We build muffin and madeleine lines for mid-sized bakeries and sell about 12 a year, each to order. On the small line two people still knock hot cakes out of the trays by hand, which tears tops and limits output. We need a vacuum cake depanner: a pick-and-place gantry that empties a whole tray at once, with its tray conveyor and a cooling belt that carries the cakes up to the packing hopper.

The trays exist: 400 x 420 x 21 mm, with 6 x 6 cavities at 60 mm across and 65 mm along. Cakes are 52 mm wide and 29 mm high in the tray, soft, and sometimes missing. Tray tops travel at 1,085 mm. The room is warm and full of crumbs, and is wiped down daily. Loss of air or power must not drop the head.

Our works cuts, folds, machines, welds and paints metal, and fits and wires machines. Subcontractors cast, mould, grind, plate and harden, and trade suppliers deliver from stock.

| Target | Value |
|---|---|
| Output | 7,000 cakes/h |
| Payload | 2 kg (36 cakes of at most 55 g) |
| Cooling time at full output | at least 7 min |
| Hopper rim to be reached | 1,750 mm above the floor |
| Gap in the tray line to be filled | 8.2 m |
| Floor space | 2.6 x 18 m |
| Ceiling | 2.4 m |
| Longest rigid piece through the goods lift | 4.2 m |
| Supply | 380 V three-phase, 1.05 kW; air at 6 bar |
| Crushing gaps, moving head to frame | ISO 13854: finger 25 mm, hand 100 mm |
| Change to another cake pattern | by hand, without tools |
| Works cost | at most EUR 40,000 |

## Design

**1. What the rate asks.** 7,000 cakes/h in trays of 36 is one tray every 18.5 s. A batch is 377 mm long, so the belt steps 500 mm for each tray. Seven minutes is 23 steps. I allow 26, or 13 m from set-down to the head drum.

**2. How steep the belt may climb.** The outer cake rows are 325 mm apart. At 3 degrees their landing heights differ by 17 mm, which bellows cups with 20 mm of stroke absorb. At 4 degrees it would be 23 mm, too much. Three degrees over 13 m gains 0.68 m. The discharge chute loses about 0.15 m again, so to clear the hopper I set the belt 1,283 mm high beside the trays, some 200 mm above them.

**3. Getting the head over a higher belt.** A beam above both conveyors is the obvious gantry. It must span both, and its slide would shed grease and crumbs on the cakes. A head hung under a low slide cannot reach, as the belt is higher than the 1,240 mm bridge. I put the slide on a low bridge over trays already emptied. A boom on its carriage carries a mast like a fork-lift's, and the head hangs on the mast's upstream side. The boom passes 34 mm above the belt, and raised cakes clear it by 18 mm.

**4. Air or servo axes.** The head needs two stations across and three heights. Servos would add the cost of drives and programming, so cylinders run between stops.
- Transfer: a rodless cylinder, 40 mm bore and 750 mm stroke, gives 1,257 mm² x 0.6 MPa = 754 N. Some 38 kg at 0.5 m/s carries 4.8 J; the shock absorbers take 20 J, which leaves 15 J for the cylinder's push over their stroke, so that may be 20 mm at most.
- Lift: 50 mm bore and 250 mm stroke, rated 990 N against about 200 N for a loaded head. A spring-applied rod lock holds the head when air fails.
- Down: only 0.2 bar acts, so the head presses with its weight plus 33 N, about 6 N per cake.

**5. Guiding an overhanging head.** The head (20 kg at 0.44 m) and mast (11 kg at 0.46 m) load the carriage with about 135 N m. Two size 20 rails with four blocks, 92 mm apart along the rail, see about 0.73 kN per block from this. The head's 0.32 m offset across the rails adds 0.45 kN.

The lift cylinder pushes 0.31 m from the head's centre. Over the 259 mm between the left rod's bushings that is about 235 N on each. Plain bushes at a friction of 0.2 would drag with 94 N, so I use ball bushings on hardened 20 mm rods.

The joints from carriage to boom, boom to mast plate and mast plate to guide plate each have one round and one diamond pin. At about 110 mm apart, two round pins could jam on the error in hole spacing; the short rod guides keep two round ones.

**6. Holding soft cakes.** A blower would break the 1.05 kW limit, so two air-jet ejectors draw on an aluminium box. A 30 mm silicone cup at an assumed 5 kPa holds 3.5 N against a cake's 0.54 N. Each stem has a 2 mm orifice, which limits what an empty cavity leaks. The 36 cups sit in a format plate that slides onto two ledges and is drawn up by four hand knobs.

Over the belt a rubber foot lands on the rail and sets the height. The uphill bellows are then about 13 mm compressed and the downhill cakes drop 5 mm.

**7. Trays that stop in one place.** Two wire bands slip under a stopped tray. They need about 8 N m for a full conveyor (67 kg x 9.81 x 0.25 x 0.0485 m); the 0.55 kW brake gearmotor gives 120 N m, or 48 N m at its torque limit. An acetal finger stops the tray, and a side clamp holds the next one back. A queue of 12 trays may strike with an estimated 780 N, still to be tested. In the stopper cylinder's 20 mm rod that is 780 x 64 / 785 = 64 MPa, and the cylinder is ordered for a blow of 800 N, only 3% above the estimate; if the test shows more, it must be a stronger one. Its bracket sees an estimated 132 MPa beside its weld at every tray, where a fillet weld bears about 70 MPa for 2 million blows. The bracket must grow from 6 to 10 mm (48 MPa), also to be tested. Edge rails stop the tray from lifting with its cakes.

**8. Pulling the cooling belt.** Cakes and upper strand weigh about 70 kg. At a friction of 0.3, with the climb, the pull is about 230 N, or 14 N m at the drum. The 0.37 kW gearmotor gives 130 N m, or 52 N m at its torque limit; its 100:1 ratio is there for the speed. I allow 1.5 kN of tension in each strand. The lagged drive drum and the tail drum are crowned, and two screws at the tail tension and track the belt. The belt is 540 mm wide. The batch lands 40 mm off centre and keeps 54 mm to the nearer edge.

**9. Frames for 12 a year.** Castings would need patterns for each size. Welded 304 tube with 2 mm walls needs none and resists wiping down. The belt frame comes in six modules of 2,550 mm and the tray conveyor in two sections of 3,760 mm, for the lift. Where a screw crosses a sleeved tube, the welded-in sleeve stops the wall from crushing and closes the hole to crumbs. A canvas crumb cloth on two hand-turned spindles lies under the tail bay.

**Making**
- Tube: sawn, drilled, TIG welded, painted.
- Plates, guards and covers: laser cut and folded, 1.5 to 12 mm; no tooling.
- Bed, carriage, boom, mast and vacuum box: milled 6061. The rail grooves and the front block groove have a front datum wall and 0.5 mm of play behind; the rear block groove has 0.5 mm on both sides.
- Tail drum shell, shafts, stems and sheaves: turned.
- Bought: cylinders, valves, guides, bearings, gearmotors, belts, cups, enclosure and switchgear.

**Hoses and cables**
- Spiral hoses and leads follow transfer and lift; sheaves on the mast head turn the head's hoses down.
- Motor and sensor cables run along the tray rail and belt rail to the cabinet.
- Five emergency stops open two channels, which drop the motors, dump the air and set the rod lock.

**Assembly and service**
1. Set up stands and bridge, screw on the belt modules, join the tray sections and bolt them to the bridge; then fit the feet and level.
2. Fit drums and rollers; thread and splice the belt.
3. Fit wear strips, stop, clamp, shafts, bands and gearmotors, then the guards, the valve panel and the cabinet. The eight reducer screws clamp only 6 mm of plate, too little for them to stretch and stay tight, so they get medium-strength thread locker, renewed whenever they are loosened, as the belt drive's four are to retension its chain.
4. Screw the transfer cylinder to its brackets and shim the slide bed flat on the bridge. Push rails and front blocks to their datum walls; tighten the rear blocks last.
5. Build mast and head on a bench and bolt the boom to the carriage.
6. Slide in the format plate, centre a stopped tray under the cups with the slotted seats, then set the coupling and the set-down foot.
7. Run hoses and cables, test the stop circuit, and cycle at low pressure.

For service, the format plate slides out and the cabinet door lifts off.

**Check against the brief**

| Target | Verdict |
|---|---|
| 7,000 cakes/h | Met by calculation: (0.46 + 0.62 m) / 0.14 m/s = 7.7 s for the tray change and about 3 s for picking, against 18.5 s |
| 2 kg payload | Lift force met; grip at 5 kPa to be tested on real cakes |
| Cooling 7 min | Met: 7.9 min for the leading row, 12.84 m from the head drum (25.7 x 18.5 s) |
| Hopper 1,750 mm | Met: chute lip at 1,817 mm |
| Tray gap 8.2 m | Met: 8.09 m over the end boxes, 8.12 m with the band take-up fully out |
| 2.6 x 18 m floor | Met: 2.30 x 16.1 m, with the cabinet door open too; at 130 degrees the door would make it about 2.77 m wide, so a 6 mm stop welded to the cabinet post holds it at 90 degrees. This is without the fence, which has 0.30 m of width left and must be laid out to fit |
| Ceiling 2.4 m | Met: 2.11 m with the head raised |
| Longest piece 4.2 m | Met: 3.76 m |
| 380 V, 1.05 kW | Not shown yet: motor and 24 V supply ratings add up to 1.04 kW, and motor losses would come on top. The conveyors need under 25 W each at the shaft (14 N m at 14 rpm, 8 N m at 28 rpm), so both inverters are set to at most 40% of rated motor torque. That allows 0.4 x 920 = 368 W at the motor shafts; with 394 W of motor losses (70% efficiency assumed), 40 W in the inverters, 30 W for the brake and 141 W for the 24 V supply (85% assumed) the draw is 973 W, only 7% under the limit. It must be worked out again with the makers' efficiencies, and the torque limit lowered if need be; to be tested, starts included |
| Air at 6 bar | Met: cylinder forces are worked at 6 bar |
| Crushing gaps | Missed: the bridge tubes keep 100 mm beside the head, but there are only 70 mm between head and slide bed and 17 mm under the guide plate's bushings; the set-down foot passes the tray rail at 20 mm and closes on the belt rail |
| Missing cakes | Not shown: the leakage through the open orifices has to be set against the ejectors' suction curve, then tested |
| Warm room, crumbs, daily wiping | Not shown yet: guides, bushings and bearings are sealed; the cabinet's heat is still to be worked out, for a room temperature to be asked of the buyer |
| Head held without air or power | Not shown yet: a rod lock is fitted; its rated holding force has to be got from the maker and compared with the 200 N head; its hold to be tested |
| Pattern change by hand | Met: four knobs |
| EUR 40,000 | Not costed, which must be done before release, fence included; air axes, stock tube and tool-free sheet work serve it |

Weak spots, the second accepted for now:
- The head's path has no fence; the risk assessment may ask for a light curtain. Before release it needs a fixed fence with an interlocked door, which keeps hands out of the narrow gaps and adds cost; its openings for trays and cakes have to be worked out for reach.
- The belt's first 2.5 m, upstream of the head, cools nothing from it.
- Long guards and lower rails have square cut edges that must be dressed by hand before painting; until then this stays open.

The model still lacks the fence with its interlocked door, and its stop bracket is still 6 mm thick instead of 10 mm.

design.py (build123d, millimetres) builds the pieces and their assembly, and ends with product, the parts list, where each made piece names the folder of its shop programs. Its other words: bodies: what moves as one, the first standing still; joins: how the copies of a body hold; joints: a tree, each at 0 in the pose drawn; stops: copies that meet at the end of a range; couples: gears, screws, belts and cables; cables: drawn only; order: each copy with the way it comes from, and how far; show: about six seconds of the product at work; yearly: how many are made in a year; spec: the ratings, loads, sizes and flows of such a product; drives: what moves each axis; tools: tool points with their payload. Part 1 of 6:

FILE: design.py
"""Vacuum cake depanner: a pneumatic gantry over a tray conveyor, beside a rising cooling belt.

x runs across the conveyors, y along them, z up. Full trays travel toward -y, cakes toward +y.
"""
import math
from collections import namedtuple

from build123d import *


X, Y, Z = Vector(1, 0, 0), Vector(0, 1, 0), Vector(0, 0, 1)
SIDES = (-1, 1)

# ---------------------------------------------------------------- standards
G18, G14, G12 = 9.73, 13.16, 20.96  # ISO 228 pipe threads G1/8, G1/4, G1/2
PITCH = {3: 0.5, 4: 0.7, 5: 0.8, 6: 1, 8: 1.25, 10: 1.5, 12: 1.75, 14: 1.5, 16: 1.5, G18: 0.907, G14: 1.337, G12: 1.814}
CLEARANCE = {3: 3.4, 4: 4.5, 5: 5.5, 6: 6.6, 8: 9, 10: 11, 14: 15}
COUNTERBORE = {5: (10, 5.5), 6: (11, 6.5), 8: (15, 8.5)}
CAP_HEAD = {3: (5.5, 2.5), 4: (7, 3), 5: (8.5, 4), 6: (10, 5), 8: (13, 6)}  # ISO 4762: head, key
BUTTON_HEAD = {5: (9.5, 2.75, 3), 6: (10.5, 3.3, 4), 8: (14, 4.4, 5)}  # ISO 7380: head, height, key
HEXAGON = {5: (8, 3.5, 4.7), 6: (10, 4, 5.2), 8: (13, 5.3, 6.8), 10: (16, 6.4, 8.4), 12: (18, 7.5, 10.8),
           14: (21, 8.8, 12.8)}  # flats, head, nut
LOCK_COLLAR = {8: (12.2, 9.2), 10: (15, 11.4), 14: (19.7, 17)}  # ISO 7040: the insert's collar, overall height
THIN_NUT = {14: (21, 7), 16: (24, 8), 18: (24, 4)}
WASHER = {8: (8.4, 16, 1.6), 14: (15, 28, 2.5)}  # ISO 7089: bore, outside, thickness
PIN_D, PIN_L, PIN_CHAMFER, PIN_HOLE = 6, 24, 0.6, 15  # dowel pins, and the depth of their blind holes
DIAMOND_D, DIAMOND_LAND, DIAMOND_W, DIAMOND_H = 5.97, 1, 4.4, 10  # a diamond pin's head; the round pin enters first
DIAMOND_SHANK = PIN_D + 0.023  # s6, a press fit in H7 that keeps the lands from turning
NIP_GAP, FINGER_GAP, HAND_GAP = 4, 25, 100  # a guard at a nip; ISO 13854 gaps against crushing
KEY_W, KEY_H, KEY_DEPTH, HUB_KEYWAY = 8, 7, 4, 3.3  # DIN 6885 A
SHORT_KEY, LONG_KEY = 25, 70
LEAD_IN = 0.5
PLATE, SHEET = 6, 1.5
END_TAP = 18  # depth of the M8 thread in a shaft's end
HOSE = 8
SQUEEZE = 0.3  # of foam gaskets
SWITCH_W, SWITCH_H = 6.5, 5  # the slot for a cylinder switch

# kind: "drill" and "tap" go through, "blind tap" and "blind fit" (H7) end in a point, "flat" and "fit" (H7) on a floor
Bore = namedtuple("Bore", "kind d depth at way")
Tube = namedtuple("Tube", "w h wall length start end holes", defaults=(0, 0, ()))  # start, end: angles of the cuts
Pipe = namedtuple("Pipe", "d wall length")
Slab = namedtuple("Slab", "t corners holes slots", defaults=((), ()))  # corners: x, y, radius; slots: start, end, width
Fold = namedtuple("Fold", "w l t flanges holes", defaults=((),))  # flanges: direction in degrees -> height
Pocket = namedtuple("Pocket", "x0 x1 y0 y1 depth r z", defaults=(0,))  # z: its lowest level


def bores(kind, d, depth, way, points):
    return [Bore(kind, d, depth, Vector(p), way) for p in points]


def from_top(kind, d, t, points, depth=None):
    """Holes into the upper face of a slab of thickness t."""
    return bores(kind, d, depth or t, -Z, [(x, y, t) for x, y in points])


def sunk(size, through, way, points):
    """Counterbored holes for ISO 4762 screws."""
    return bores("drill", CLEARANCE[size], through, way, points) + bores("flat", *COUNTERBORE[size], way, points)


def end_taps(length):
    return bores("blind tap", 8, END_TAP, Z, [(0, 0, 0)]) + bores("blind tap", 8, END_TAP, -Z, [(0, 0, length)])


def oblong(x0, x1, y0, y1, r):
    return [(x0, y0, r), (x1, y0, r), (x1, y1, r), (x0, y1, r)]


def square(x, y, w, h):
    return [(x + i * w / 2, y + j * h / 2) for i in SIDES for j in SIDES]


def mirrored(half):
    """A whole outline from its right half."""
    return [*half, *[(-x, *rest) for x, *rest in half[::-1]]]


def turned(points, angle, origin):
    return [tuple(Vector(point).rotate(Axis.Z, angle) + origin)[:2] for point in points]


def trough(half, length, sides, screws, end=0, t=SHEET):
    """A floor between side flanges, with screw holes at (distance from its start, height); end: the height of an end wall."""
    return Fold(2 * half, length, t, {0: sides, 180: sides, **({90: end} if end else {})}, [
        Bore("drill", CLEARANCE[6], t, Vector(s * half, along - length / 2, height), X * -s) for s in SIDES for along, height in screws])


# ---------------------------------------------------------------- cooling conveyor
SLOPE, BELT_Z = 3, 1290
BELT = Pos(0, 0, BELT_Z) * Rot(SLOPE, 0, 0)  # the belt's upper face
BELT_W, BELT_T = 540, 2
TUBE, WALL, RAIL_H = 40, 2, 80
SLEEVE, SMALL_SLEEVE = Pipe(16, 3.5, TUBE), Pipe(12, 2.5, TUBE)  # welded in and dressed flush where a screw crosses a tube
SLEEVE_HOLE, SMALL_SLEEVE_HOLE = SLEEVE.d + 0.2, SMALL_SLEEVE.d + 0.2
RAIL_X = 305
RAIL_IN, RAIL_OUT = RAIL_X - TUBE / 2, RAIL_X + TUBE / 2
END_X = RAIL_OUT + PLATE  # the end gussets lie outside the rails, clear of the return strand, and the end plates on them
MODULE, MODULES = 2550, 6
MODULE_Y = [(k - 1) * MODULE for k in range(MODULES)]
BELT_TAIL, BELT_HEAD = MODULE_Y[0], MODULE_Y[-1] + MODULE
DRUM_D, DRUM_L, DRUM_BORE, LAGGING, CROWN, CROWN_L, DISC_INSET = 120, 580, 108, 3, 0.5, 140, 6
AXLE_Z = -BELT_T - DRUM_D / 2  # the line of drums, rollers and rail screws
OVERHANG = 110  # from a rail's end to its drum or sprocket shaft
TAKE_UP = 70  # the take-up stretches the belt by 0.45%
DRUM_Y = (BELT_TAIL - OVERHANG, BELT_HEAD + OVERHANG)
RAIL_SCREWS = (40, 100)
ROLLER_D, ROLLER_AXLE, ROLLER_AT = 40, 14, (MODULE / 4, MODULE * 3 / 4)
ROLLER_Y = [y + at for y in MODULE_Y for at in ROLLER_AT]
DIP = math.degrees(math.asin((DRUM_D / 2 + BELT_T + ROLLER_D / 2) / (ROLLER_Y[0] - DRUM_Y[0])))  # of the return strand, at the drums
LEG_Z, RUNG_Z, UPPER_RUNG_Z = 35, 305, 430
END_LEG = sum(RAIL_SCREWS) / 2
LEG_STATIONS = [BELT_TAIL + END_LEG, *MODULE_Y[1:], BELT_HEAD - END_LEG]
LEG_TOPS = [(BELT * Pos(0, y, -RAIL_H)).position for y in LEG_STATIONS]
FOOT_D, FOOT_STEM, PLUG_GRIP = 80, 90, 0.08

BEARING_BOLTS, BEARING_HOLE, BEARING_L, BEARING_FLANGE, BEARING_H, RING_SCREW_Z = 99, 16, 130, 13, 36, 31.5  # UCFL 205, for M14
JOURNAL, SHAFT_D, SHAFT_FIT = 25, 30, 0.01
REDUCER_HALF, REDUCER_PCD, REDUCER_CENTRES, HOLLOW_HALF = 53, 95, 63, 56  # worm reducer, size 063
REDUCER_SCREWS = square(0, 0, REDUCER_PCD / math.sqrt(2), REDUCER_PCD / math.sqrt(2))
CHAIN_PITCH, CHAIN_TEETH, CHAIN_ROLLER, CHAIN_SPAN = 12.7, 20, 8.5, 16  # ISO 606 08B-1
CHAIN_R = CHAIN_PITCH / 2 / math.sin(math.pi / CHAIN_TEETH)
CHAIN_CENTRES = CHAIN_SPAN * CHAIN_PITCH
CHAIN_HUB_X, CHAIN_HUB_L, CHAIN_TOOTH_W, CHAIN_SCREW_Z = END_X + PLATE + 3, 31, 7, 13
STUB_HUB = CHAIN_HUB_X - END_X + REDUCER_HALF
GUARD_H, GUARD_SCREWS = 49, (-70, -133)
COVER_X, COVER_W, COVER_D, COVER_Z, COVER_H, COVER_SCREWS = -400, 420, 345, 1385, 440, (60, 380)

BELT_RAIL = Tube(TUBE, RAIL_H, WALL, MODULE, holes=bores("drill", SLEEVE_HOLE, TUBE, -X, [
    (TUBE / 2, -AXLE_Z - RAIL_H / 2, at) for at in (*RAIL_SCREWS, *ROLLER_AT, *(MODULE - s for s in RAIL_SCREWS))]))
SPARE_HOLE = 6  # spare fixing holes in the near rails, closed by plugs
TAIL_RAIL_SPARES = bores("drill", SPARE_HOLE, WALL, X, [
    (-TUBE / 2, down - RAIL_H / 2, y - BELT_TAIL) for y, down in ((-570, 25), (-745, 20), (-745, 45), (-830, 20), (-1445, 20))])
TAIL_RAIL = BELT_RAIL._replace(holes=BELT_RAIL.holes + TAIL_RAIL_SPARES)
BELT_LEGS = [Tube(TUBE, TUBE, WALL, top.Z - LEG_Z, end=SLOPE) for top in LEG_TOPS]
COVER_LEG = BELT_LEGS[-1]._replace(
    holes=bores("drill", SMALL_SLEEVE_HOLE, TUBE, Y, [(0, -TUBE / 2, COVER_Z + z - LEG_Z) for z in COVER_SCREWS]))
BELT_RUNG = Tube(TUBE, TUBE, WALL, 2 * RAIL_IN)
GUSSET_T, LUG_PLATE = 10, 12
GUSSET = Slab(GUSSET_T, [(-120, -18, 4), (-14, -75, 4), (14, -75, 4), (120, -18, 4), (120, 13, 4), (-120, 13, 4)],
              from_top("tap", 8, GUSSET_T, [(s * at, 0) for s in SIDES for at in RAIL_SCREWS]))
END_GUSSET = Slab(PLATE, [(-50, -18, 4), (-14, -65, 4), (14, -65, 4), (50, -18, 4), (50, 45, 4), (-50, 45, 4)],
                  from_top("drill", CLEARANCE[8], PLATE, [(at - END_LEG, 0) for at in RAIL_SCREWS]))
LEG_STRAP = Slab(3, oblong(-17, 17, -30, 62, 3))  # it laps the seam between two rails
BED_PANEL = Fold(2 * RAIL_IN, MODULE / 2 - 1, SHEET, {0: 25, 180: 25, 90: 25, 270: 25})
DISC_D, DISC_BORE, DISC_VENT = DRUM_BORE - 0.4, SHAFT_D + 0.3, 36
DRIVE_SHELL = Pipe(DRUM_D - 2 * LAGGING, (DRUM_D - DRUM_BORE) / 2 - LAGGING, DRUM_L)
DRUM_CROWN = [(DRUM_D / 2 - CROWN, 0), (DRUM_D / 2, CROWN_L), (DRUM_D / 2, DRUM_L - CROWN_L), (DRUM_D / 2 - CROWN, DRUM_L)]
RAIL_END_HOLES = from_top("drill", CLEARANCE[8], PLATE, [(-at, 0) for at in RAIL_SCREWS])
BEARING_HOLES = from_top("drill", CLEARANCE[14], PLATE, [(OVERHANG + s * BEARING_BOLTS / 2, 0) for s in SIDES])
LIVE_SHAFT_HOLES = BEARING_HOLES + from_top("drill", 36, PLATE, [(OVERHANG, 0)])

# Take-ups: a screw in a lug outside the rail pushes the whole end plate along its slot
TAKE_UP_X, TAKE_UP_L, THRUST_AT, SLACK = 24, 110, 127, 5
TAKE_UP_LUG = Slab(LUG_PLATE, [(0, -37, 1), (40, -16, 8), (40, 16, 8), (0, 37, 1)], from_top("tap", 12, LUG_PLATE, [(TAKE_UP_X, 0)]))
THRUST_BLOCK = Slab(LUG_PLATE, oblong(0, 28, -15, 15, 2))


def take_up_slot(travel, z):
    return (SLACK - RAIL_SCREWS[0], z), (-RAIL_SCREWS[1] - travel, z), CLEARANCE[8]


# A bar fills the nip where the belt runs onto each drum, and the tail's pan lies parallel to the return strand
NIP_BAR_T, NIP_BAR_H, NIP_BAR_SCREWS = 12, 35, (-9, 9)
NIP_BAR_Y, NIP_BAR_Z = 66.5, DRUM_D / 2 - NIP_GAP - NIP_BAR_H / 2
NIP_BAR_TAPS = [Bore("blind tap", 6, 16, Vector(0, z, s * END_X), Z * -s) for s in SIDES for z in NIP_BAR_SCREWS]
DRUM_GUARD_AT, DRUM_GUARD_SCREWS = Vector(-55, -DRUM_D / 2 - BELT_T - NIP_GAP - SHEET), ((20, 28), (105, 28))
DRUM_GUARD = trough(END_X + PLATE + SHEET, 140, 45, DRUM_GUARD_SCREWS, 100)
PLATE_TOP, PLATE_END, EDGE_COVER_HALF = 64, 185, 90
EDGE_COVER = Slab(SHEET, oblong(BELT_W / 2 - 8, END_X + PLATE, -EDGE_COVER_HALF, EDGE_COVER_HALF, 3))  # from belt to end plate
CHUTE_AT, CHUTE_SLOPE, CHUTE_SCREWS = (OVERHANG + 56, 33), 36, ((25, 17), (95, 17))
CHUTE = trough(END_X, 220, 30, CHUTE_SCREWS)  # it roofs the drive cover and leads the cakes past it
TAIL_PLATE = Slab(PLATE, [(-THRUST_AT - TAKE_UP - 5, -16, 4), (-20, -16, 10), (20, -55, 10), (PLATE_END, -55, 6), (PLATE_END, PLATE_TOP, 2),
                          (-THRUST_AT - TAKE_UP - 5, PLATE_TOP, 4)],
                  BEARING_HOLES + from_top("tap", 6, PLATE, turned([DRUM_GUARD_AT + at for at in DRUM_GUARD_SCREWS], -DIP, (OVERHANG, 0)))
                  + from_top("drill", CLEARANCE[6], PLATE, turned([(-NIP_BAR_Y, z - NIP_BAR_Z) for z in NIP_BAR_SCREWS], -DIP, (OVERHANG, 0))),
                  [take_up_slot(TAKE_UP, 0)])
NOSE_CORNERS = [(270, -42, 6), (270, 10, 20), (PLATE_END + 10, PLATE_TOP, 20), (-120, PLATE_TOP, 4)]
NOSE_HOLES = (RAIL_END_HOLES + from_top("tap", 6, PLATE, turned(CHUTE_SCREWS, -CHUTE_SLOPE, CHUTE_AT))
              + from_top("drill", CLEARANCE[6], PLATE, [(OVERHANG - NIP_BAR_Y, NIP_BAR_Z + z) for z in NIP_BAR_SCREWS]))
DRUM_PLATE = Slab(PLATE, [(-120, -16, 4), (10, -16, 10), (45, -42, 10), *NOSE_CORNERS], NOSE_HOLES + BEARING_HOLES)
DRIVE_PLATE = Slab(PLATE, [(-120, -16, 4), (35, -16, 20), (35, -265, 20), (PLATE_END, -265, 20), (PLATE_END, -42, 20), *NOSE_CORNERS],
                   NOSE_HOLES + LIVE_SHAFT_HOLES + from_top("drill", 50, PLATE, [(OVERHANG, -CHAIN_CENTRES)])
                   + from_top("tap", 6, PLATE, [(OVERHANG, y) for y in GUARD_SCREWS]),
                   [((OVERHANG + x, y - CHAIN_CENTRES + 1), (OVERHANG + x, y - CHAIN_CENTRES - 4), CLEARANCE[8])
                    for x, y in REDUCER_SCREWS])  # the slots tension the chain
CHAIN_GUARD = Fold(150, 320, SHEET, dict.fromkeys((0, 180, 90, 270), GUARD_H),
                   from_top("drill", CLEARANCE[6], SHEET, [(0, y + CHAIN_CENTRES / 2) for y in GUARD_SCREWS]))
GUARD_SPACER = Pipe(12, 2.5, GUARD_H - SHEET)
DRIVE_COVER = Fold(COVER_H, COVER_W, SHEET, {90: COVER_D, 270: COVER_D},
                   from_top("drill", CLEARANCE[6], SHEET, [(z - COVER_H / 2, -RAIL_X - COVER_X - COVER_W / 2) for z in COVER_SCREWS]))
COVER_BACK = Slab(SHEET, oblong(-COVER_H / 2, COVER_H / 2, -COVER_W / 2, COVER_W / 2, 1))

# ---------------------------------------------------------------- crumb cloth under the tail
LOWER = Pos(0, 0, 832) * Rot(-SLOPE, 0, 0)  # the upper face of its rails
LOWER_ENDS = [(y + RAIL_H / 2 * math.sin(math.radians(SLOPE))) / math.cos(math.radians(SLOPE))
              for y in (LEG_TOPS[0].Y + TUBE / 2, LEG_TOPS[1].Y - TUBE / 2)]
LOWER_LEG_TOP = (LOWER * Pos(0, -550, -RAIL_H)).position
LOWER_RUNGS = (-380, -1540)
ROLL_AT, WINDER_AT = (-600, 27), (-1390, -22)  # y, z of the full roll and of the winder
CLOTH_W, CLOTH_T, ROLL_D, SPINDLE_D, SPINDLE_PIN = 480, 1, 120, 40, 20
BLOCK_T, BLOCK_HALF, BLOCK_SCREWS = 28, 28, ((-42, -16), (-42, 16))
BLOCK_BOLTS = [(y + along, z + up) for y, z in (ROLL_AT, WINDER_AT) for up, along in BLOCK_SCREWS]
LOWER_RAIL_SPARES = bores("drill", SPARE_HOLE, WALL, X, [(-TUBE / 2, 15, y - LOWER_ENDS[0]) for y in (-505, -580, -1160, -1215)])
LOWER_RAIL = Tube(TUBE, RAIL_H, WALL, LOWER_ENDS[1] - LOWER_ENDS[0], SLOPE, SLOPE, LOWER_RAIL_SPARES + bores(
    "drill", SLEEVE_HOLE, TUBE, -X, [(TUBE / 2, -z - RAIL_H / 2, y - LOWER_ENDS[0]) for y, z in BLOCK_BOLTS]))
LOWER_LEG = Tube(TUBE, TUBE, WALL, LOWER_LEG_TOP.Z - LEG_Z, end=-SLOPE)
SPINDLE_BLOCK = Slab(BLOCK_T, oblong(-54, 24, -BLOCK_HALF, BLOCK_HALF, 10), from_top("tap", 8, BLOCK_T, BLOCK_SCREWS)
                     + bores("tap", 6, BLOCK_HALF - 9, -Y, [(0, BLOCK_HALF, BLOCK_T / 2)]),
                     [((0, 0), (30, 0), SPINDLE_PIN)])  # the spindle lifts out once its knobs are eased
SPINDLE_HALF, SPINDLE_BODY, SPINDLE_PLAY = RAIL_IN - 1, RAIL_IN - BLOCK_T - 0.5, 0.3
SPINDLE_END = [((SPINDLE_PIN - SPINDLE_PLAY) / 2 - 1, SPINDLE_HALF), ((SPINDLE_PIN - SPINDLE_PLAY) / 2, SPINDLE_HALF - 1),
               ((SPINDLE_PIN - SPINDLE_PLAY) / 2, SPINDLE_BODY), (SPINDLE_D / 2, SPINDLE_BODY)]

# ---------------------------------------------------------------- tray conveyor
TRAY_X, TRAY_TOP = 790, 1085
TRAY_W, TRAY_L, TRAY_H, TRAY_T = 400, 420, 21, 1
ROWS, CAVITY_X, CAVITY_Y = 6, 60, 65
CAVITIES = [((i - (ROWS - 1) / 2) * CAVITY_X, (j - (ROWS - 1) / 2) * CAVITY_Y) for j in range(ROWS) for i in range(ROWS)]
CAKE_H = 29
BAND_TOP = TRAY_TOP - TRAY_H
CAKE_Z = BAND_TOP + TRAY_T
HEAD_Y = -140
EMPTY_TRAYS, FULL_TRAYS = (-2230, -1690, -1160, -595), (480, 1380, 1840, 2300, 2950)
TRAY_Y = (HEAD_Y, *EMPTY_TRAYS, *FULL_TRAYS)
BATCH_Y = (-1360, -785, 5, 505, 935, 1600, 2280, 2740, 3280, 3830, 4400, 5620, 6020, 6420, 7830, 8400, 9100, 9800, 10500)
TRAY_PLAY = 2
TRAY_RAIL_W, TRAY_RAIL_IN, TRAY_RAIL_TOP, TRAY_RAIL_L = 30, TRAY_W / 2 + TRAY_PLAY, 1090, 3760
TRAY_RAIL_X, TRAY_RAIL_OUT, TRAY_RAIL_Z = TRAY_RAIL_IN + TRAY_RAIL_W / 2, TRAY_RAIL_IN + TRAY_RAIL_W, TRAY_RAIL_TOP - RAIL_H
TRAY_START = -2720
TRAY_END = TRAY_START + 2 * TRAY_RAIL_L
TRAY_SECTIONS = (TRAY_START, TRAY_START + TRAY_RAIL_L)
TRAY_LEG_Y = (-2500, -900, 1700, 3950)
TRAY_LEG_IN = TRAY_RAIL_X - TUBE / 2
# Two bands of close wire mesh, the stop between them. A chain along each edge carries the pull and runs on its own sprockets
WIRE, WIRE_PITCH, BAND_W, BAND_X, BAND_TEETH, BAND_TAKE_UP = 4, 30, 100, 115, 10, 30
LINK_T, LINK_H, LINK_GAP, MESH_T = 1.5, 11, 6.5, 5
EDGE_CHAIN_X, MESH_W = (BAND_W - LINK_GAP) / 2 - LINK_T, BAND_W - 2 * LINK_GAP - 4 * LINK_T
BAND_R = WIRE_PITCH / 2 / math.sin(math.pi / BAND_TEETH)
SPROCKET_Z = BAND_TOP - LINK_H / 2 - BAND_R
SPROCKET_Y = (TRAY_START - OVERHANG, TRAY_END + OVERHANG)
BAND_CENTRES = SPROCKET_Y[1] - SPROCKET_Y[0]
BAND_ROLLER_Z = SPROCKET_Z - BAND_R - LINK_H / 2 - ROLLER_D / 2
FLANGE_D, FLANGE_T, FLANGE_PLAY = 56, 6, 2  # flanges on the rollers guide the return strands
FLANGE_X = [s * BAND_X + t * ((BAND_W + FLANGE_T) / 2 + FLANGE_PLAY) for s in SIDES for t in SIDES]
SPROCKET_D, SPROCKET_W, SPROCKET_HUB, SPROCKET_L = 105, 6, 56, 28  # the teeth stay below the top of the links
SPROCKET_FACES = [(s * BAND_X + t * (EDGE_CHAIN_X + SPROCKET_W / 2), -t) for s in SIDES for t in SIDES]  # x, and the hub's side
GULLET_R, GULLET_FLANK, GULLET_END = 2.2, math.radians(30), SPROCKET_D / 2 + 3.5
GULLET_APEX = BAND_R - WIRE / 2 + GULLET_R - GULLET_R / math.sin(GULLET_FLANK)
GULLET = [*((GULLET_END, s * (GULLET_END - GULLET_APEX) * math.tan(GULLET_FLANK)) for s in SIDES), (GULLET_APEX, 0, GULLET_R)]
SPROCKET_BLANK = [(SPROCKET_HUB / 2 - 1, SPROCKET_L), (SPROCKET_HUB / 2, SPROCKET_L - 1), (SPROCKET_HUB / 2, SPROCKET_W),
                  (SPROCKET_D / 2, SPROCKET_W), (SPROCKET_D / 2, 0)]
SPROCKET_SCREW = bores("tap", 6, 11, -X, [(SPROCKET_HUB / 2, 0, 19)])
CROSS, CROSS_Y = 25, [-2395, -1395, 255, 900, 1180, 2320, 3460, 4600]
RUNNER_W, RUNNER_H, STRIP_W, STRIP_H, STRIP_TOP, STRIP_PLAY = 5, 15, 14, 14, 4, 1
STRIP_END_GAP = 20  # the strips lie between the two bulkheads, with room to grow when warm
RUNNER_X = [s * BAND_X + t * ((MESH_W - STRIP_W) / 2 - STRIP_PLAY) for s in SIDES for t in SIDES]  # the strips guide the inner links
RUNNER_TOP = BAND_TOP - (LINK_H + MESH_T) / 2 - STRIP_TOP
CROSS_Z = RUNNER_TOP - RUNNER_H - CROSS / 2
TRAY_BOLT_Z = 1040
CABINET_W, CABINET_H, CABINET_D, CABINET_TOP = 800, 500, 210, 1050  # its back faces the bridge
CABINET_BOLT_Z, CABINET_RUNG_Z = (650, 860), 400

TRAY_RAIL = Tube(TRAY_RAIL_W, RAIL_H, WALL, TRAY_RAIL_L, holes=bores("drill", SLEEVE_HOLE, TRAY_RAIL_W, -X, [
    (TRAY_RAIL_W / 2, TRAY_RAIL_Z + RAIL_H / 2 - TRAY_BOLT_Z, at) for at in (*RAIL_SCREWS, *(TRAY_RAIL_L - s for s in RAIL_SCREWS))]))
SHORT_SLEEVE = SLEEVE._replace(length=TRAY_RAIL_W)
# The two sections are bolted together, and to the bridge through slots that centre the stopped tray under the cups
SPLICE_T, SEAT_BOLT_X = 8, 35
SPLICE_PLATE = Slab(SPLICE_T, oblong(-116, 116, -18, 18, 4), from_top("tap", 8, SPLICE_T, [(s * at, 0) for s in SIDES for at in RAIL_SCREWS]))
SEAT_LUG = Slab(PLATE, oblong(0, 52, -24, 24, 3), slots=[((SEAT_BOLT_X, -8), (SEAT_BOLT_X, 8), CLEARANCE[8])])
LEG_CAP = Slab(3, oblong(-TUBE / 2, TUBE / 2, -TUBE / 2, TUBE / 2, 3))  # it closes a leg under the narrower rail
TRAY_LEG = Tube(TUBE, TUBE, WALL, TRAY_RAIL_Z - LEG_CAP.t - LEG_Z,
                holes=bores("drill", SLEEVE_HOLE, TUBE, -X, [(TUBE / 2, 0, BAND_ROLLER_Z - LEG_Z)]))
CABINET_POST = TRAY_LEG._replace(holes=bores("drill", SLEEVE_HOLE, TUBE, -X, [(TUBE / 2, 0, z - LEG_Z) for z in CABINET_BOLT_Z]))
CABINET_LEG = TRAY_LEG._replace(holes=TRAY_LEG.holes + CABINET_POST.holes)
TRAY_RUNG = Tube(TUBE, TUBE, WALL, 2 * TRAY_LEG_IN)
CROSS_MEMBER = Tube(CROSS, CROSS, WALL, 2 * TRAY_RAIL_IN)
TRAY_END_HOLES = from_top("drill", CLEARANCE[8], PLATE, [(-at, TRAY_BOLT_Z - SPROCKET_Z) for at in RAIL_SCREWS])
ARM_L, ARM_GAP = 120, 20
# Each end is boxed in by a pan, a deck and a bulkhead that stand NIP_GAP off the bands; a hood covers the driven end
END_PLATE_L, END_PLATE_TOP = 280, 66
BAND_GUARD_AT, BAND_GUARD_SCREWS = Vector(-40, -60), ((38, 28), (290, 28))  # the screws stand clear of the gearmotor
NIP_HOOD_T, NIP_HOOD_AT, NIP_HOOD_SCREWS = 3, Vector(-15, 93), ((13, 36), (207, 36))  # a cake that stayed in its tray passes under it
DECK_Z, DECK_END = BAND_TOP - 2 - SHEET - SPROCKET_Z, END_PLATE_L + 2 * SHEET
BAND_WAY_IN, BAND_WAY_OUT = (BAND_X + s * (BAND_W / 2 + NIP_GAP) for s in SIDES)
BAND_WAY_END = OVERHANG + math.sqrt((BAND_R + LINK_H / 2 + NIP_GAP) ** 2 - DECK_Z ** 2)
RETURN_WAY_Z, RUNNER_WAY_Z = LINK_H / 2 + NIP_GAP - BAND_R, RUNNER_TOP - RUNNER_H - SPROCKET_Z
TOP_WAY_Z, NOTCH_W = -RETURN_WAY_Z, RUNNER_W + 1  # the runners lie in notches, and the edge between them stops the wear strips
RUNNER_NOTCHES = [(x + side * NOTCH_W / 2, z, 0.5) for x in reversed(RUNNER_X[2:])
                  for side, z in ((1, TOP_WAY_Z), (1, RUNNER_WAY_Z), (-1, RUNNER_WAY_Z), (-1, TOP_WAY_Z))]
BAND_GUARD = trough(TRAY_RAIL_OUT + PLATE + SHEET, DECK_END - BAND_GUARD_AT.X, 40, BAND_GUARD_SCREWS, DECK_Z - BAND_GUARD_AT.Y)
NIP_HOOD = trough(TRAY_RAIL_OUT + PLATE + NIP_HOOD_T, 2 * OVERHANG - NIP_HOOD_AT.X, 46, NIP_HOOD_SCREWS, t=NIP_HOOD_T)
DECK = Slab(SHEET, mirrored([
    (BAND_WAY_IN, BAND_GUARD_AT.X, 3), (BAND_WAY_IN, BAND_WAY_END, 2), (BAND_WAY_OUT, BAND_WAY_END, 2), (BAND_WAY_OUT, BAND_GUARD_AT.X, 3),
    (TRAY_RAIL_IN - 2, BAND_GUARD_AT.X, 3), (TRAY_RAIL_IN - 2, 8, 2), (TRAY_RAIL_OUT - 0.5, 8, 2), (TRAY_RAIL_OUT - 0.5, DECK_END, 2)]))
BULKHEAD = Slab(3, mirrored([
    (BAND_WAY_IN, -56, 2), (BAND_WAY_IN, RETURN_WAY_Z, 2), (BAND_WAY_OUT, RETURN_WAY_Z, 2), (BAND_WAY_OUT, -56, 2), (TRAY_RAIL_OUT - 2, -56, 2),
    (TRAY_RAIL_OUT - 2, -2, 2), (TRAY_RAIL_IN, -2, 2), (TRAY_RAIL_IN, DECK_Z, 2), (BAND_WAY_OUT, DECK_Z, 2), (BAND_WAY_OUT, TOP_WAY_Z, 2),
    *RUNNER_NOTCHES, (BAND_WAY_IN, TOP_WAY_Z, 2), (BAND_WAY_IN, DECK_Z, 2)]))
END_PLATE_NOSE = [(-50, 0, 10), (-10, -42, 10), (END_PLATE_L, -42, 6), (END_PLATE_L, END_PLATE_TOP, 10)]
BAND_GUARD_HOLES = from_top("tap", 6, PLATE, turned(BAND_GUARD_SCREWS, 0, BAND_GUARD_AT))
TRAY_END_HOLES += BAND_GUARD_HOLES + from_top("tap", 6, PLATE, [(NIP_HOOD_AT.X + along, NIP_HOOD_AT.Y - down) for along, down in NIP_HOOD_SCREWS])
SPROCKET_PLATE = Slab(PLATE, [(-120, 0, 4), *END_PLATE_NOSE, (-120, END_PLATE_TOP, 4)], TRAY_END_HOLES + BEARING_HOLES)
MOTOR_PLATE = SPROCKET_PLATE._replace(holes=TRAY_END_HOLES + LIVE_SHAFT_HOLES + from_top("drill", CLEARANCE[10], PLATE, [(OVERHANG + ARM_L, 0)]))
IDLER_PLATE = Slab(PLATE, [(-THRUST_AT - BAND_TAKE_UP - 5, 0, 4), *END_PLATE_NOSE, (-THRUST_AT - BAND_TAKE_UP - 5, END_PLATE_TOP, 4)],
                   BAND_GUARD_HOLES + BEARING_HOLES, [take_up_slot(BAND_TAKE_UP, TRAY_BOLT_Z - SPROCKET_Z)])
TORQUE_ARM = Slab(PLATE, [(-52, -52, 20), (52, -52, 20), (ARM_L + 20, -16, 12), (ARM_L + 20, 16, 12), (52, 52, 20), (-52, 52, 20)],
                  from_top("drill", 50, PLATE, [(0, 0)]) + from_top("drill", CLEARANCE[8], PLATE, REDUCER_SCREWS)
                  + from_top("drill", CLEARANCE[10], PLATE, [(ARM_L, 0)]))
ARM_SPACER = Pipe(20, 4.5, ARM_GAP)
ARM_X = TRAY_RAIL_OUT + PLATE + ARM_GAP
TRAY_MOTOR_X = ARM_X + PLATE + REDUCER_HALF
HOLD_DOWN = Slab(3, [(0, -230, 2), (26, -230, 2), (38, -190, 10), (38, 190, 10), (26, 230, 2), (0, 230, 2)])

# Shafts: half length of the body, length of the journal at each end, keyways as (middle, length, diameter)
Shaft = namedtuple("Shaft", "half journals keyways")
IDLE_JOURNAL = BEARING_H - 2
SPROCKET_KEYS = [(x + side * SPROCKET_L / 2, SHORT_KEY, SHAFT_D) for x, side in SPROCKET_FACES]
TAIL_SHAFT = Shaft(END_X - BEARING_H, (IDLE_JOURNAL, IDLE_JOURNAL), [])
DRUM_SHAFT = Shaft(TAIL_SHAFT.half, (CHAIN_HUB_X + CHAIN_HUB_L + 2 - TAIL_SHAFT.half, IDLE_JOURNAL),
                   [(-CHAIN_HUB_X - CHAIN_HUB_L / 2, SHORT_KEY, JOURNAL)])
IDLER_SHAFT = Shaft(TRAY_RAIL_OUT - BEARING_H, (IDLE_JOURNAL, IDLE_JOURNAL), SPROCKET_KEYS)
FEED_SHAFT = Shaft(IDLER_SHAFT.half, (IDLE_JOURNAL, TRAY_MOTOR_X + HOLLOW_HALF - IDLER_SHAFT.half),
                   [*SPROCKET_KEYS, (TRAY_MOTOR_X, LONG_KEY, JOURNAL)])
FEED_SHAFT_TAP = end_taps(TRAY_MOTOR_X + HOLLOW_HALF)[1:]

STOP_STROKE, STOP_BODY, STOP_BODY_H, STOP_Z, FINGER_T, FINGER_Z, FINGER_H = 25, 40, 80, 929, 16, 1050, 32
STOP_BORE, STOP_ROD, STOP_ROD_FLAT = 32, 20, 9  # a stopper cylinder: its thick rod takes the blow of a whole queue of trays
STOP_Y = HEAD_Y - TRAY_L / 2 - FINGER_T / 2
STOP_SCREWS, FINGER_SCREWS, STOP_PORTS = square(0, 38, 42, 52), (-15, 15), (8, 54)
CROSS_Y.insert(2, STOP_Y - STOP_BODY / 2 - PLATE - CROSS / 2)
STOP_BRACKET = Slab(PLATE, oblong(-30, 30, 0, 100, 4), from_top("tap", 5, PLATE, STOP_SCREWS))
STOP_FINGER = Slab(FINGER_T, oblong(-28, 28, 0, FINGER_H, 4), sunk(5, FINGER_H, -Y, [(x, FINGER_H, FINGER_T / 2) for x in FINGER_SCREWS]))
SENSOR_X, SENSOR_REACH, SENSOR_Z = -47, 38, 1020
SENSOR_TAB = Slab(3, oblong(-15, 15, -SENSOR_REACH, 15, 3), from_top("drill", 18.5, 3, [(0, 0)]))
# Escapement: while the finger is down, the same valve makes a side clamp hold the next tray back, so trays may queue end to end
CLAMP_Y, CLAMP_Z, CLAMP_STROKE = 300, 1075, 10
CLAMP_W, CLAMP_L, CLAMP_BORE, CLAMP_ROD, CLAMP_PORTS, CLAMP_SCREWS = 36, 40, 20, 10, (7, 33), square(0, 0, 25.5, 25.5)
NOSE_D, NOSE_L, NOSE_BACK = 12, 8, 1
CLAMP_ROD_END = CLAMP_L + PLATE + TRAY_RAIL_W - NOSE_BACK - NOSE_L
ROD_SLEEVE = SHORT_SLEEVE._replace(wall=1.5)
CLAMP_RAIL = TRAY_RAIL._replace(holes=TRAY_RAIL.holes + bores(
    "drill", SLEEVE_HOLE, TRAY_RAIL_W, -X, [(TRAY_RAIL_W / 2, TRAY_RAIL_Z + RAIL_H / 2 - CLAMP_Z, CLAMP_Y - TRAY_START)]))
CLAMP_PLATE = Slab(PLATE, oblong(-24, 24, -40, 20, 3), from_top("drill", 14, PLATE, [(0, 0)]) + from_top("tap", 5, PLATE, CLAMP_SCREWS))

# ---------------------------------------------------------------- bridge
BRIDGE_X, BRIDGE_W, BRIDGE_FRONT, BRIDGE_L, BRIDGE_TOP = 855, 1040, -780, 630, 1240
POST_X = [BRIDGE_X + s * (BRIDGE_W - TUBE) / 2 for s in SIDES]
POST_Y = [BRIDGE_FRONT + TUBE / 2, BRIDGE_FRONT + BRIDGE_L - TUBE / 2]
BRIDGE_BACK, BRIDGE_Z = BRIDGE_FRONT + BRIDGE_L, BRIDGE_TOP - TUBE / 2
HEAD_GAP = 190 + HAND_GAP  # the rear tube and the apron end a hand's gap from the head
TIE, TIE_X, SHORT_TIE_X, CROSS_TIE_Y = 20, (490, 1220), 670, -555
SLIDE_Y, SLIDE_GAUGE = -460, 70
SUPPORT_SCREWS = (-22, 22)
APRON_X, APRON_Z, APRON_BOLT_X = (TRAY_X + HEAD_GAP, 1370), (880, 1236), (1105, 1270)
APRON_BOLTS = [(x, z) for z in (BRIDGE_Z, TRAY_RAIL_Z - TUBE / 2) for x in APRON_BOLT_X]
BUTTON_BOX_X, BUTTON_BOX_SCREWS, BUTTON_BOX_GLAND, BUTTON_REACH, BUTTON_Z = 1330, (-25, -5), Vector(-22, 32, 12), 30, (850, 950, 1300)
BUTTON_TAB = Slab(3, oblong(-34, 34, -BUTTON_REACH, 22, 3),  # three more stop stations stand at the conveyors' ends
                  from_top("drill", CLEARANCE[5], 3, [(x, 0) for x in BUTTON_BOX_SCREWS]))

BRIDGE_FRONT_TUBE = Tube(TUBE, TUBE, WALL, BRIDGE_W - TUBE, 45, -45)
BRIDGE_SIDE = Tube(TUBE, TUBE, WALL, BRIDGE_L - TUBE, 45, -45, bores(
    "drill", SLEEVE_HOLE, TUBE, -X, [(TUBE / 2, 0, SLIDE_Y + y - POST_Y[0]) for y in SUPPORT_SCREWS]))
LEFT_STUB = Tube(TUBE, TUBE, WALL, TRAY_X - HEAD_GAP - POST_X[0], 45)
RIGHT_STUB = Tube(TUBE, TUBE, WALL, POST_X[1] - TRAY_X - HEAD_GAP, 45, 0,
                  bores("drill", SMALL_SLEEVE_HOLE, TUBE, -Y, [(0, TUBE / 2, POST_X[1] - x) for x in APRON_BOLT_X])
                  + bores("drill", SMALL_SLEEVE_HOLE, TUBE, -X, [(TUBE / 2, 0, POST_X[1] - BUTTON_BOX_X - x) for x in BUTTON_BOX_SCREWS]))
BRIDGE_LEG = Tube(TUBE, TUBE, WALL, BRIDGE_TOP - TUBE - LEG_Z)
BRIDGE_RUNG = Tube(TUBE, TUBE, WALL, BRIDGE_W - 2 * TUBE)
BRIDGE_STRUT = Tube(TUBE, TUBE, WALL, BRIDGE_L - 2 * TUBE)
SEAT_X = [TRAY_X + s * (TRAY_RAIL_OUT + SEAT_BOLT_X) for s in SIDES]
BEARER = BRIDGE_RUNG._replace(holes=bores("drill", SMALL_SLEEVE_HOLE, TUBE, -Y, [(0, TUBE / 2, x - POST_X[0] - TUBE / 2) for x in APRON_BOLT_X])
                              + bores("drill", SLEEVE_HOLE, TUBE, -X, [(TUBE / 2, 0, x - POST_X[0] - TUBE / 2) for x in SEAT_X]))
LONG_TIE = Tube(TIE, TIE, WALL, BRIDGE_L - 2 * TUBE, holes=bores("drill", CLEARANCE[6], TIE, -Y, [(0, TIE / 2, SLIDE_Y - BRIDGE_FRONT - TUBE)]))
CROSS_TIE = Tube(TIE, TIE, WALL, TIE_X[1] - TIE_X[0] - TIE)
SHORT_TIE = Tube(TIE, TIE, WALL, CROSS_TIE_Y - TIE / 2 - BRIDGE_FRONT - TUBE)
AIR_UNIT_AT, AIR_UNIT_SCREWS = (1255, 1110), (-50, 50)  # x, z behind the apron
SOLENOID_AT, SOLENOID_SCREWS, SOLENOID_PORTS = ((1130, 925), (1275, 925)), (-15, 15), (-18, 0, 18)  # escapement, transfer
BRANCH = 6.5  # half the spacing of a Y fitting's outlets
WAY_X = 1105
APRON_WAYS = ((WAY_X, 1180), (WAY_X, 1145), (WAY_X, 1110))  # switch leads, fieldbus, air hose
APRON = Slab(2, oblong(0, APRON_X[1] - APRON_X[0], 0, APRON_Z[1] - APRON_Z[0], 4), [
    hole for d, points in ((CLEARANCE[6], APRON_BOLTS), (20, APRON_WAYS),
                           (CLEARANCE[5], [(AIR_UNIT_AT[0] + x, AIR_UNIT_AT[1]) for x in AIR_UNIT_SCREWS]),
                           (CLEARANCE[5], [(x + offset, z) for x, z in SOLENOID_AT for offset in SOLENOID_SCREWS]))
    for hole in from_top("drill", d, 2, [(x - APRON_X[0], z - APRON_Z[0]) for x, z in points])])

# ---------------------------------------------------------------- transfer slide
TRANSFER = 750
BEAM_L, BEAM_Y, BEAM_Z, BEAM_W, BEAM_H, BEAM_CAP, BEAM_BORE = 990, -553, 1266, 50, 46, 50, 40  # the rodless cylinder
BEAM_FACE, BEAM_PORT, BEAM_SLOT = BEAM_Y - BEAM_W / 2 - 2, BEAM_L / 2 - 38, -16
BEAM_SCREWS = square((BEAM_L - BEAM_CAP) / 2, 0, 24, 24)
CARRIAGE_X, CARRIAGE_L, SLIDER_TOP = BRIDGE_X + TRANSFER / 2, 170, 1303
BRACKET_T, SWITCH_RAIL_Z, SWITCH_RAIL_SCREWS = PLATE, 1310, (85, 110, 135)
BRACKET_CORNERS = [(0, 0, 1), (185, 0, 1), (185, 76, 20), (145, 110, 35), (82, 104, 25), (0, 12, 4)]
BRACKET_HOLES = from_top("drill", CLEARANCE[6], BRACKET_T, [(BRIDGE_W / 2 - x, BEAM_Z - BRIDGE_TOP + z) for x, z in BEAM_SCREWS])
OUTER_BRACKET = Slab(BRACKET_T, BRACKET_CORNERS, slots=[  # the slots take up the weldment's length
    ((hole.at.X - 2, hole.at.Y), (hole.at.X + 2, hole.at.Y), hole.d) for hole in BRACKET_HOLES])
INNER_BRACKET = Slab(BRACKET_T, BRACKET_CORNERS, BRACKET_HOLES + from_top(
    "drill", CLEARANCE[5], BRACKET_T, [(x, SWITCH_RAIL_Z - BRIDGE_TOP) for x in SWITCH_RAIL_SCREWS]))
SWITCH_RAIL_T, RAIL_SWITCH_AT, RAIL_SWITCH_PITCH = 12, 215, 20
SWITCH_RAIL = Slab(SWITCH_RAIL_T, oblong(72, 470, -8, 8, 3), from_top("tap", 5, SWITCH_RAIL_T, [(x, 0) for x in SWITCH_RAIL_SCREWS])
                   + from_top("tap", 4, SWITCH_RAIL_T, [(RAIL_SWITCH_AT + k * RAIL_SWITCH_PITCH, 0) for k in range(7)]))
# Two size 20 profile rails with four ball blocks carry the mast's overhang, 135 N m
WAY_W, WAY_H, WAY_L, WAY_PITCH = 20, 17.5, 940, 60
WAY_SCREWS = [(k - 7.5) * WAY_PITCH for k in range(16)]
TRUCK_L, TRUCK_W, TRUCK_H, TRUCK_TAP, TRUCK_SCREWS = 77.5, 44, 30, 6, square(0, 0, 36, 32)
TRUCK_AT = square(0, 0, 92, SLIDE_GAUGE)
RAM_X, RAM_Y = 670, -425  # axis of the lift cylinder; the origin of boom and mast head
RAM_SCREWS = square(0, 0, 46.5, 46.5)  # ISO 15552, bore 50
BED_T, CARRIAGE_T, BOOM_T, SHIM_T = 19, 18, 25, 2
# Both rails and the front row of blocks are pushed to the front walls of their grooves; the rear row is tightened last
DATUM, DATUM_PLAY = 2, 0.5
BED_Z = BRIDGE_TOP + SHIM_T
BED_TOP = BED_Z + BED_T
WAY_Z = BED_TOP - DATUM
CARRIAGE_Z = WAY_Z + TRUCK_H - DATUM
BOOM_Z = CARRIAGE_Z + CARRIAGE_T
BOOM_TOP = BOOM_Z + BOOM_T
BED_SHIM = Slab(SHIM_T, oblong(-TIE / 2, TIE / 2, -48, 48, 2),  # each is dressed on fitting, until the bed lies flat on the weldment
                from_top("drill", CLEARANCE[8], SHIM_T, [(0, y) for y in (0, *SUPPORT_SCREWS)]))
SLIDE_BED = Slab(BED_T, oblong(-BRIDGE_W / 2, BRIDGE_W / 2, -50, 50, 6),
                 from_top("tap", 5, BED_T - DATUM, [(x, s * SLIDE_GAUGE / 2) for s in SIDES for x in WAY_SCREWS])
                 + from_top("drill", CLEARANCE[8], BED_T, [(x - BRIDGE_X, y) for x in POST_X for y in SUPPORT_SCREWS])
                 + from_top("tap", 6, BED_T, [(x - BRIDGE_X, 0) for x in TIE_X])
                 # a key reaches the lift cylinder's screws from below
                 + from_top("drill", 16, BED_T, [(RAM_X + x - BRIDGE_X, RAM_Y + y - SLIDE_Y) for x, y in RAM_SCREWS if y < 0]))


def datum_groove(length, side, width, r, z=0, front_play=0):
    y = side * SLIDE_GAUGE / 2
    return Pocket(-length / 2 - r - 1, length / 2 + r + 1, y - width / 2 - front_play, y + width / 2 + DATUM_PLAY, DATUM, r, z)


RAIL_SEATS = [datum_groove(WAY_L, s, WAY_W, 7, BED_T - DATUM) for s in SIDES]
BLOCK_SEATS = [datum_groove(CARRIAGE_L, s, TRUCK_W, 9, front_play=play) for s, play in zip(SIDES, (0, DATUM_PLAY))]
BUFFER_T, BUFFER_Z = 30, 15
BUFFER_BLOCK = Slab(BUFFER_T, [(-35, 0, 2), (35, 0, 2), (35, 29, 8), (-35, 29, 8)], from_top("tap", 14, BUFFER_T, [(0, BUFFER_Z)])
                    + bores("blind tap", 8, 21, Y, [(x, 0, BUFFER_T / 2) for x in SUPPORT_SCREWS]))
STRIKER_L, STRIKER_H, STRIKER_SCREWS = 120, 22, ((-40, 0), (40, 0))
STRIKER = Slab(STRIKER_H, oblong(-STRIKER_L / 2, STRIKER_L / 2, -10, 10, 2), from_top("tap", 8, STRIKER_H, STRIKER_SCREWS))
BUFFER_OUT = (POST_X[1] - POST_X[0] - BUFFER_T - TRANSFER - STRIKER_L) / 2  # both shock absorbers stand pushed home

CARRIAGE_SCREWS, CARRIAGE_PINS = ((-72, -35), (-72, 35), (8, -38), (8, -5)), ((-75, 0), (28, -35))
CARRIAGE_PLATE = Slab(CARRIAGE_T, oblong(-CARRIAGE_L / 2, CARRIAGE_L / 2, -62, 62, 4), from_top("tap", 8, CARRIAGE_T, CARRIAGE_SCREWS)
                      + from_top("fit", PIN_D, CARRIAGE_T, CARRIAGE_PINS)
                      + sunk(5, CARRIAGE_T, -Z, [(x + u, y + v, CARRIAGE_T) for x, y in TRUCK_AT for u, v in TRUCK_SCREWS])
                      + sunk(8, CARRIAGE_T, -Z, [(x, y, CARRIAGE_T) for x, y in STRIKER_SCREWS]))
DOG_W, DOG_HALF, DOG_H, DOG_PLAY, DOG_SCREWS = 40, 12, 24, 0.3, ((-10, 0), (10, 0))  # it floats in the boom's fork
DRIVE_DOG = Slab(DOG_H, oblong((DOG_PLAY - DOG_W) / 2, (DOG_W - DOG_PLAY) / 2, -DOG_HALF, DOG_HALF, 3),
                 sunk(6, DOG_H, -Z, [(x, y, DOG_H) for x, y in DOG_SCREWS]))

# ---------------------------------------------------------------- boom and mast
LIFT, CUP_PRESS = 250, 5  # as drawn the cups just touch the cakes; the last of the stroke presses their bellows on
RAISED, TOUCH_DOWN, SET_DOWN = LIFT - CUP_PRESS, 228, 214  # the uphill cakes touch the belt first; then the set-down foot lands
RAM_W, RAM_BORE, RAM_ROD, RAM_L, RAM_CAP, LOCK_L, RAM_SPIGOT = 64, 50, 20, 106 + LIFT, 32, 60, 40  # ISO 15552, bore 50
RAM_SHOULDER, COUPLING_L = RAM_L + LOCK_L + 6, 46
RAM_PORTS = (16, RAM_L - 16, RAM_L + LOCK_L / 2)
ROD_X, ROD_Y, ROD_D = (730, 900), -310, 20
ROD_GROUND = ROD_D - 0.03  # h6 with its hard chrome
ROD_MID, ROD_HALF = sum(ROD_X) / 2, (ROD_X[1] - ROD_X[0]) / 2
MAST_X, MAST_BACK, MAST_T, MAST_HORN = (707, 880), -373, 20, 79
MAST_Y = MAST_BACK - MAST_T / 2
MAST_FOOT_X, MAST_PIN_X = (721, 754, 832, 865), (738, 848)
GUIDE_T, GUIDE_Z, GUIDE_SCREW_X, GUIDE_PIN_X = 28, 1461, (721, 793, 865), (738, 848)  # the raised hanger stays FINGER_GAP below it
ROD_GUIDE_Z = (1720, 1528)  # the left rod's upper guide stands high behind the cylinder and takes the head's moment
ROD_GUIDE_SCREWS, ROD_GUIDE_PINS = ((29, -7), (47, 7)), ((29, 7), (47, -7))  # inward from the rod, off the guide's middle
REGULATOR_AT, REGULATOR_SCREWS, DOWN_REGULATOR_AT = (765, 1487), (-11, 11), (577, -397)
VALVES_AT, VALVES_L, VALVES_W, VALVES_H = (790, -460), 150, 60, 42
VALVE_X, VALVE_PORT_Z, VALVE_END_PORTS = (-48, -24, 0, 24, 48), 28, ((-16, 12), (16, 12), (0, 30))
VALVE_SCREWS = square(0, 0, VALVES_L - 14, VALVES_W - 14)
FORK_X, FORK_Y = CARRIAGE_X - RAM_X, BEAM_Y - RAM_Y
BOOM_SCREWS, BOOM_PINS = ([(FORK_X + x, SLIDE_Y - RAM_Y + y) for x, y in points] for points in (CARRIAGE_SCREWS, CARRIAGE_PINS))
MAST_PINS = [(x - RAM_X, MAST_Y - RAM_Y) for x in MAST_PIN_X]
FORK_TIP, FORK_HALF = FORK_Y - DOG_HALF, 42
BOOM = Slab(BOOM_T, [(-40, -65, 8), (440, -65, 20), (470, -95, 8), (FORK_X - FORK_HALF, -95, 7), (FORK_X - FORK_HALF, FORK_TIP, 4),
                     (FORK_X - DOG_W / 2, FORK_TIP, 2), (FORK_X - DOG_W / 2, -105, 7), (FORK_X + DOG_W / 2, -105, 7),
                     (FORK_X + DOG_W / 2, FORK_TIP, 2), (FORK_X + FORK_HALF, FORK_TIP, 4), (FORK_X + FORK_HALF, -48, 20),
                     (490, 35, 20), (250, 35, 20), (220, 60, 8), (-115, 60, 8), (-115, 6, 8), (-40, 6, 10)],
            sunk(8, BOOM_T, -Z, [(x, y, BOOM_T) for x, y in BOOM_SCREWS]) + from_top("flat", RAM_SPIGOT, BOOM_T, [(0, 0)], 4.5)
            + sunk(8, BOOM_T, Z, [(x, y, 0) for x, y in RAM_SCREWS] + [(x - RAM_X, MAST_Y - RAM_Y, 0) for x in MAST_FOOT_X])
            + from_top("fit", PIN_D, BOOM_T, MAST_PINS)
            + bores("fit", PIN_D, BOOM_T, Z, [(x, y, 0) for x, y in BOOM_PINS])
            + from_top("blind tap", 4, BOOM_T, [(DOWN_REGULATOR_AT[0] - RAM_X + x, DOWN_REGULATOR_AT[1] - RAM_Y + x) for x in REGULATOR_SCREWS], 12)
            + from_top("blind tap", 5, BOOM_T, [(VALVES_AT[0] - RAM_X + x, VALVES_AT[1] - RAM_Y + y) for x, y in VALVE_SCREWS], 12))
HOOD_SCREW_Z = (1600, 1693)


def on_mast(lower, upper):
    """Points on the mast plate for the guide plate and for both rod guides, of which the left is turned over."""
    return [(x - MAST_X[0], GUIDE_Z + GUIDE_T / 2 - BOOM_TOP) for x in lower] + [
        (x - s * inward - MAST_X[0], z + GUIDE_T / 2 + s * off - BOOM_TOP) for s, x, z in zip(SIDES, ROD_X, ROD_GUIDE_Z) for inward, off in upper]


GUIDE_SCREWS, GUIDE_PINS = on_mast(GUIDE_SCREW_X, ROD_GUIDE_SCREWS), on_mast(GUIDE_PIN_X, ROD_GUIDE_PINS)
MAST_W, (HORN_H, MAST_H) = MAST_X[1] - MAST_X[0], (z + GUIDE_T - BOOM_TOP for z in ROD_GUIDE_Z)
MAST_PLATE = Slab(MAST_T, [(0, 0, 2), (MAST_W, 0, 2), (MAST_W, MAST_H, 2), (130, MAST_H, 10), (MAST_HORN, 200, 8), (MAST_HORN, HORN_H, 2), (0, HORN_H, 2)],
                  from_top("drill", CLEARANCE[6], MAST_T, GUIDE_SCREWS) + bores("fit", PIN_D, MAST_T, Z, [(x, y, 0) for x, y in GUIDE_PINS])
                  + from_top("drill", 10, MAST_T, [(VALVES_AT[0] + x - MAST_X[0], VALVE_PORT_Z) for x in VALVE_X[:3]])
                  + from_top("tap", 4, MAST_T, [(REGULATOR_AT[0] + x - MAST_X[0], REGULATOR_AT[1] + x - BOOM_TOP) for x in REGULATOR_SCREWS])
                  + bores("blind tap", 8, 21, Y, [(x - MAST_X[0], 0, MAST_T / 2) for x in MAST_FOOT_X])
                  + bores("blind fit", PIN_D, PIN_HOLE, Y, [(x - MAST_X[0], 0, MAST_T / 2) for x in MAST_PIN_X])
                  + bores("blind tap", 5, 11, X, [(0, z - BOOM_TOP, MAST_T / 2) for z in HOOD_SCREW_Z]))
BUSHING_D, BUSHING_L = 32, 45  # ISO 10285 series 3; the cylinder pushes 185 mm off the rods, too far for plain bushes
CIRCLIP_BORE, CIRCLIP_T, CIRCLIP_GROOVE, CIRCLIP_SPAN = 30.3, 1.5, 1.6, 28.3  # DIN 471, one on each side of the guide
BUSHING_END = (BUSHING_L - CIRCLIP_SPAN) / 2
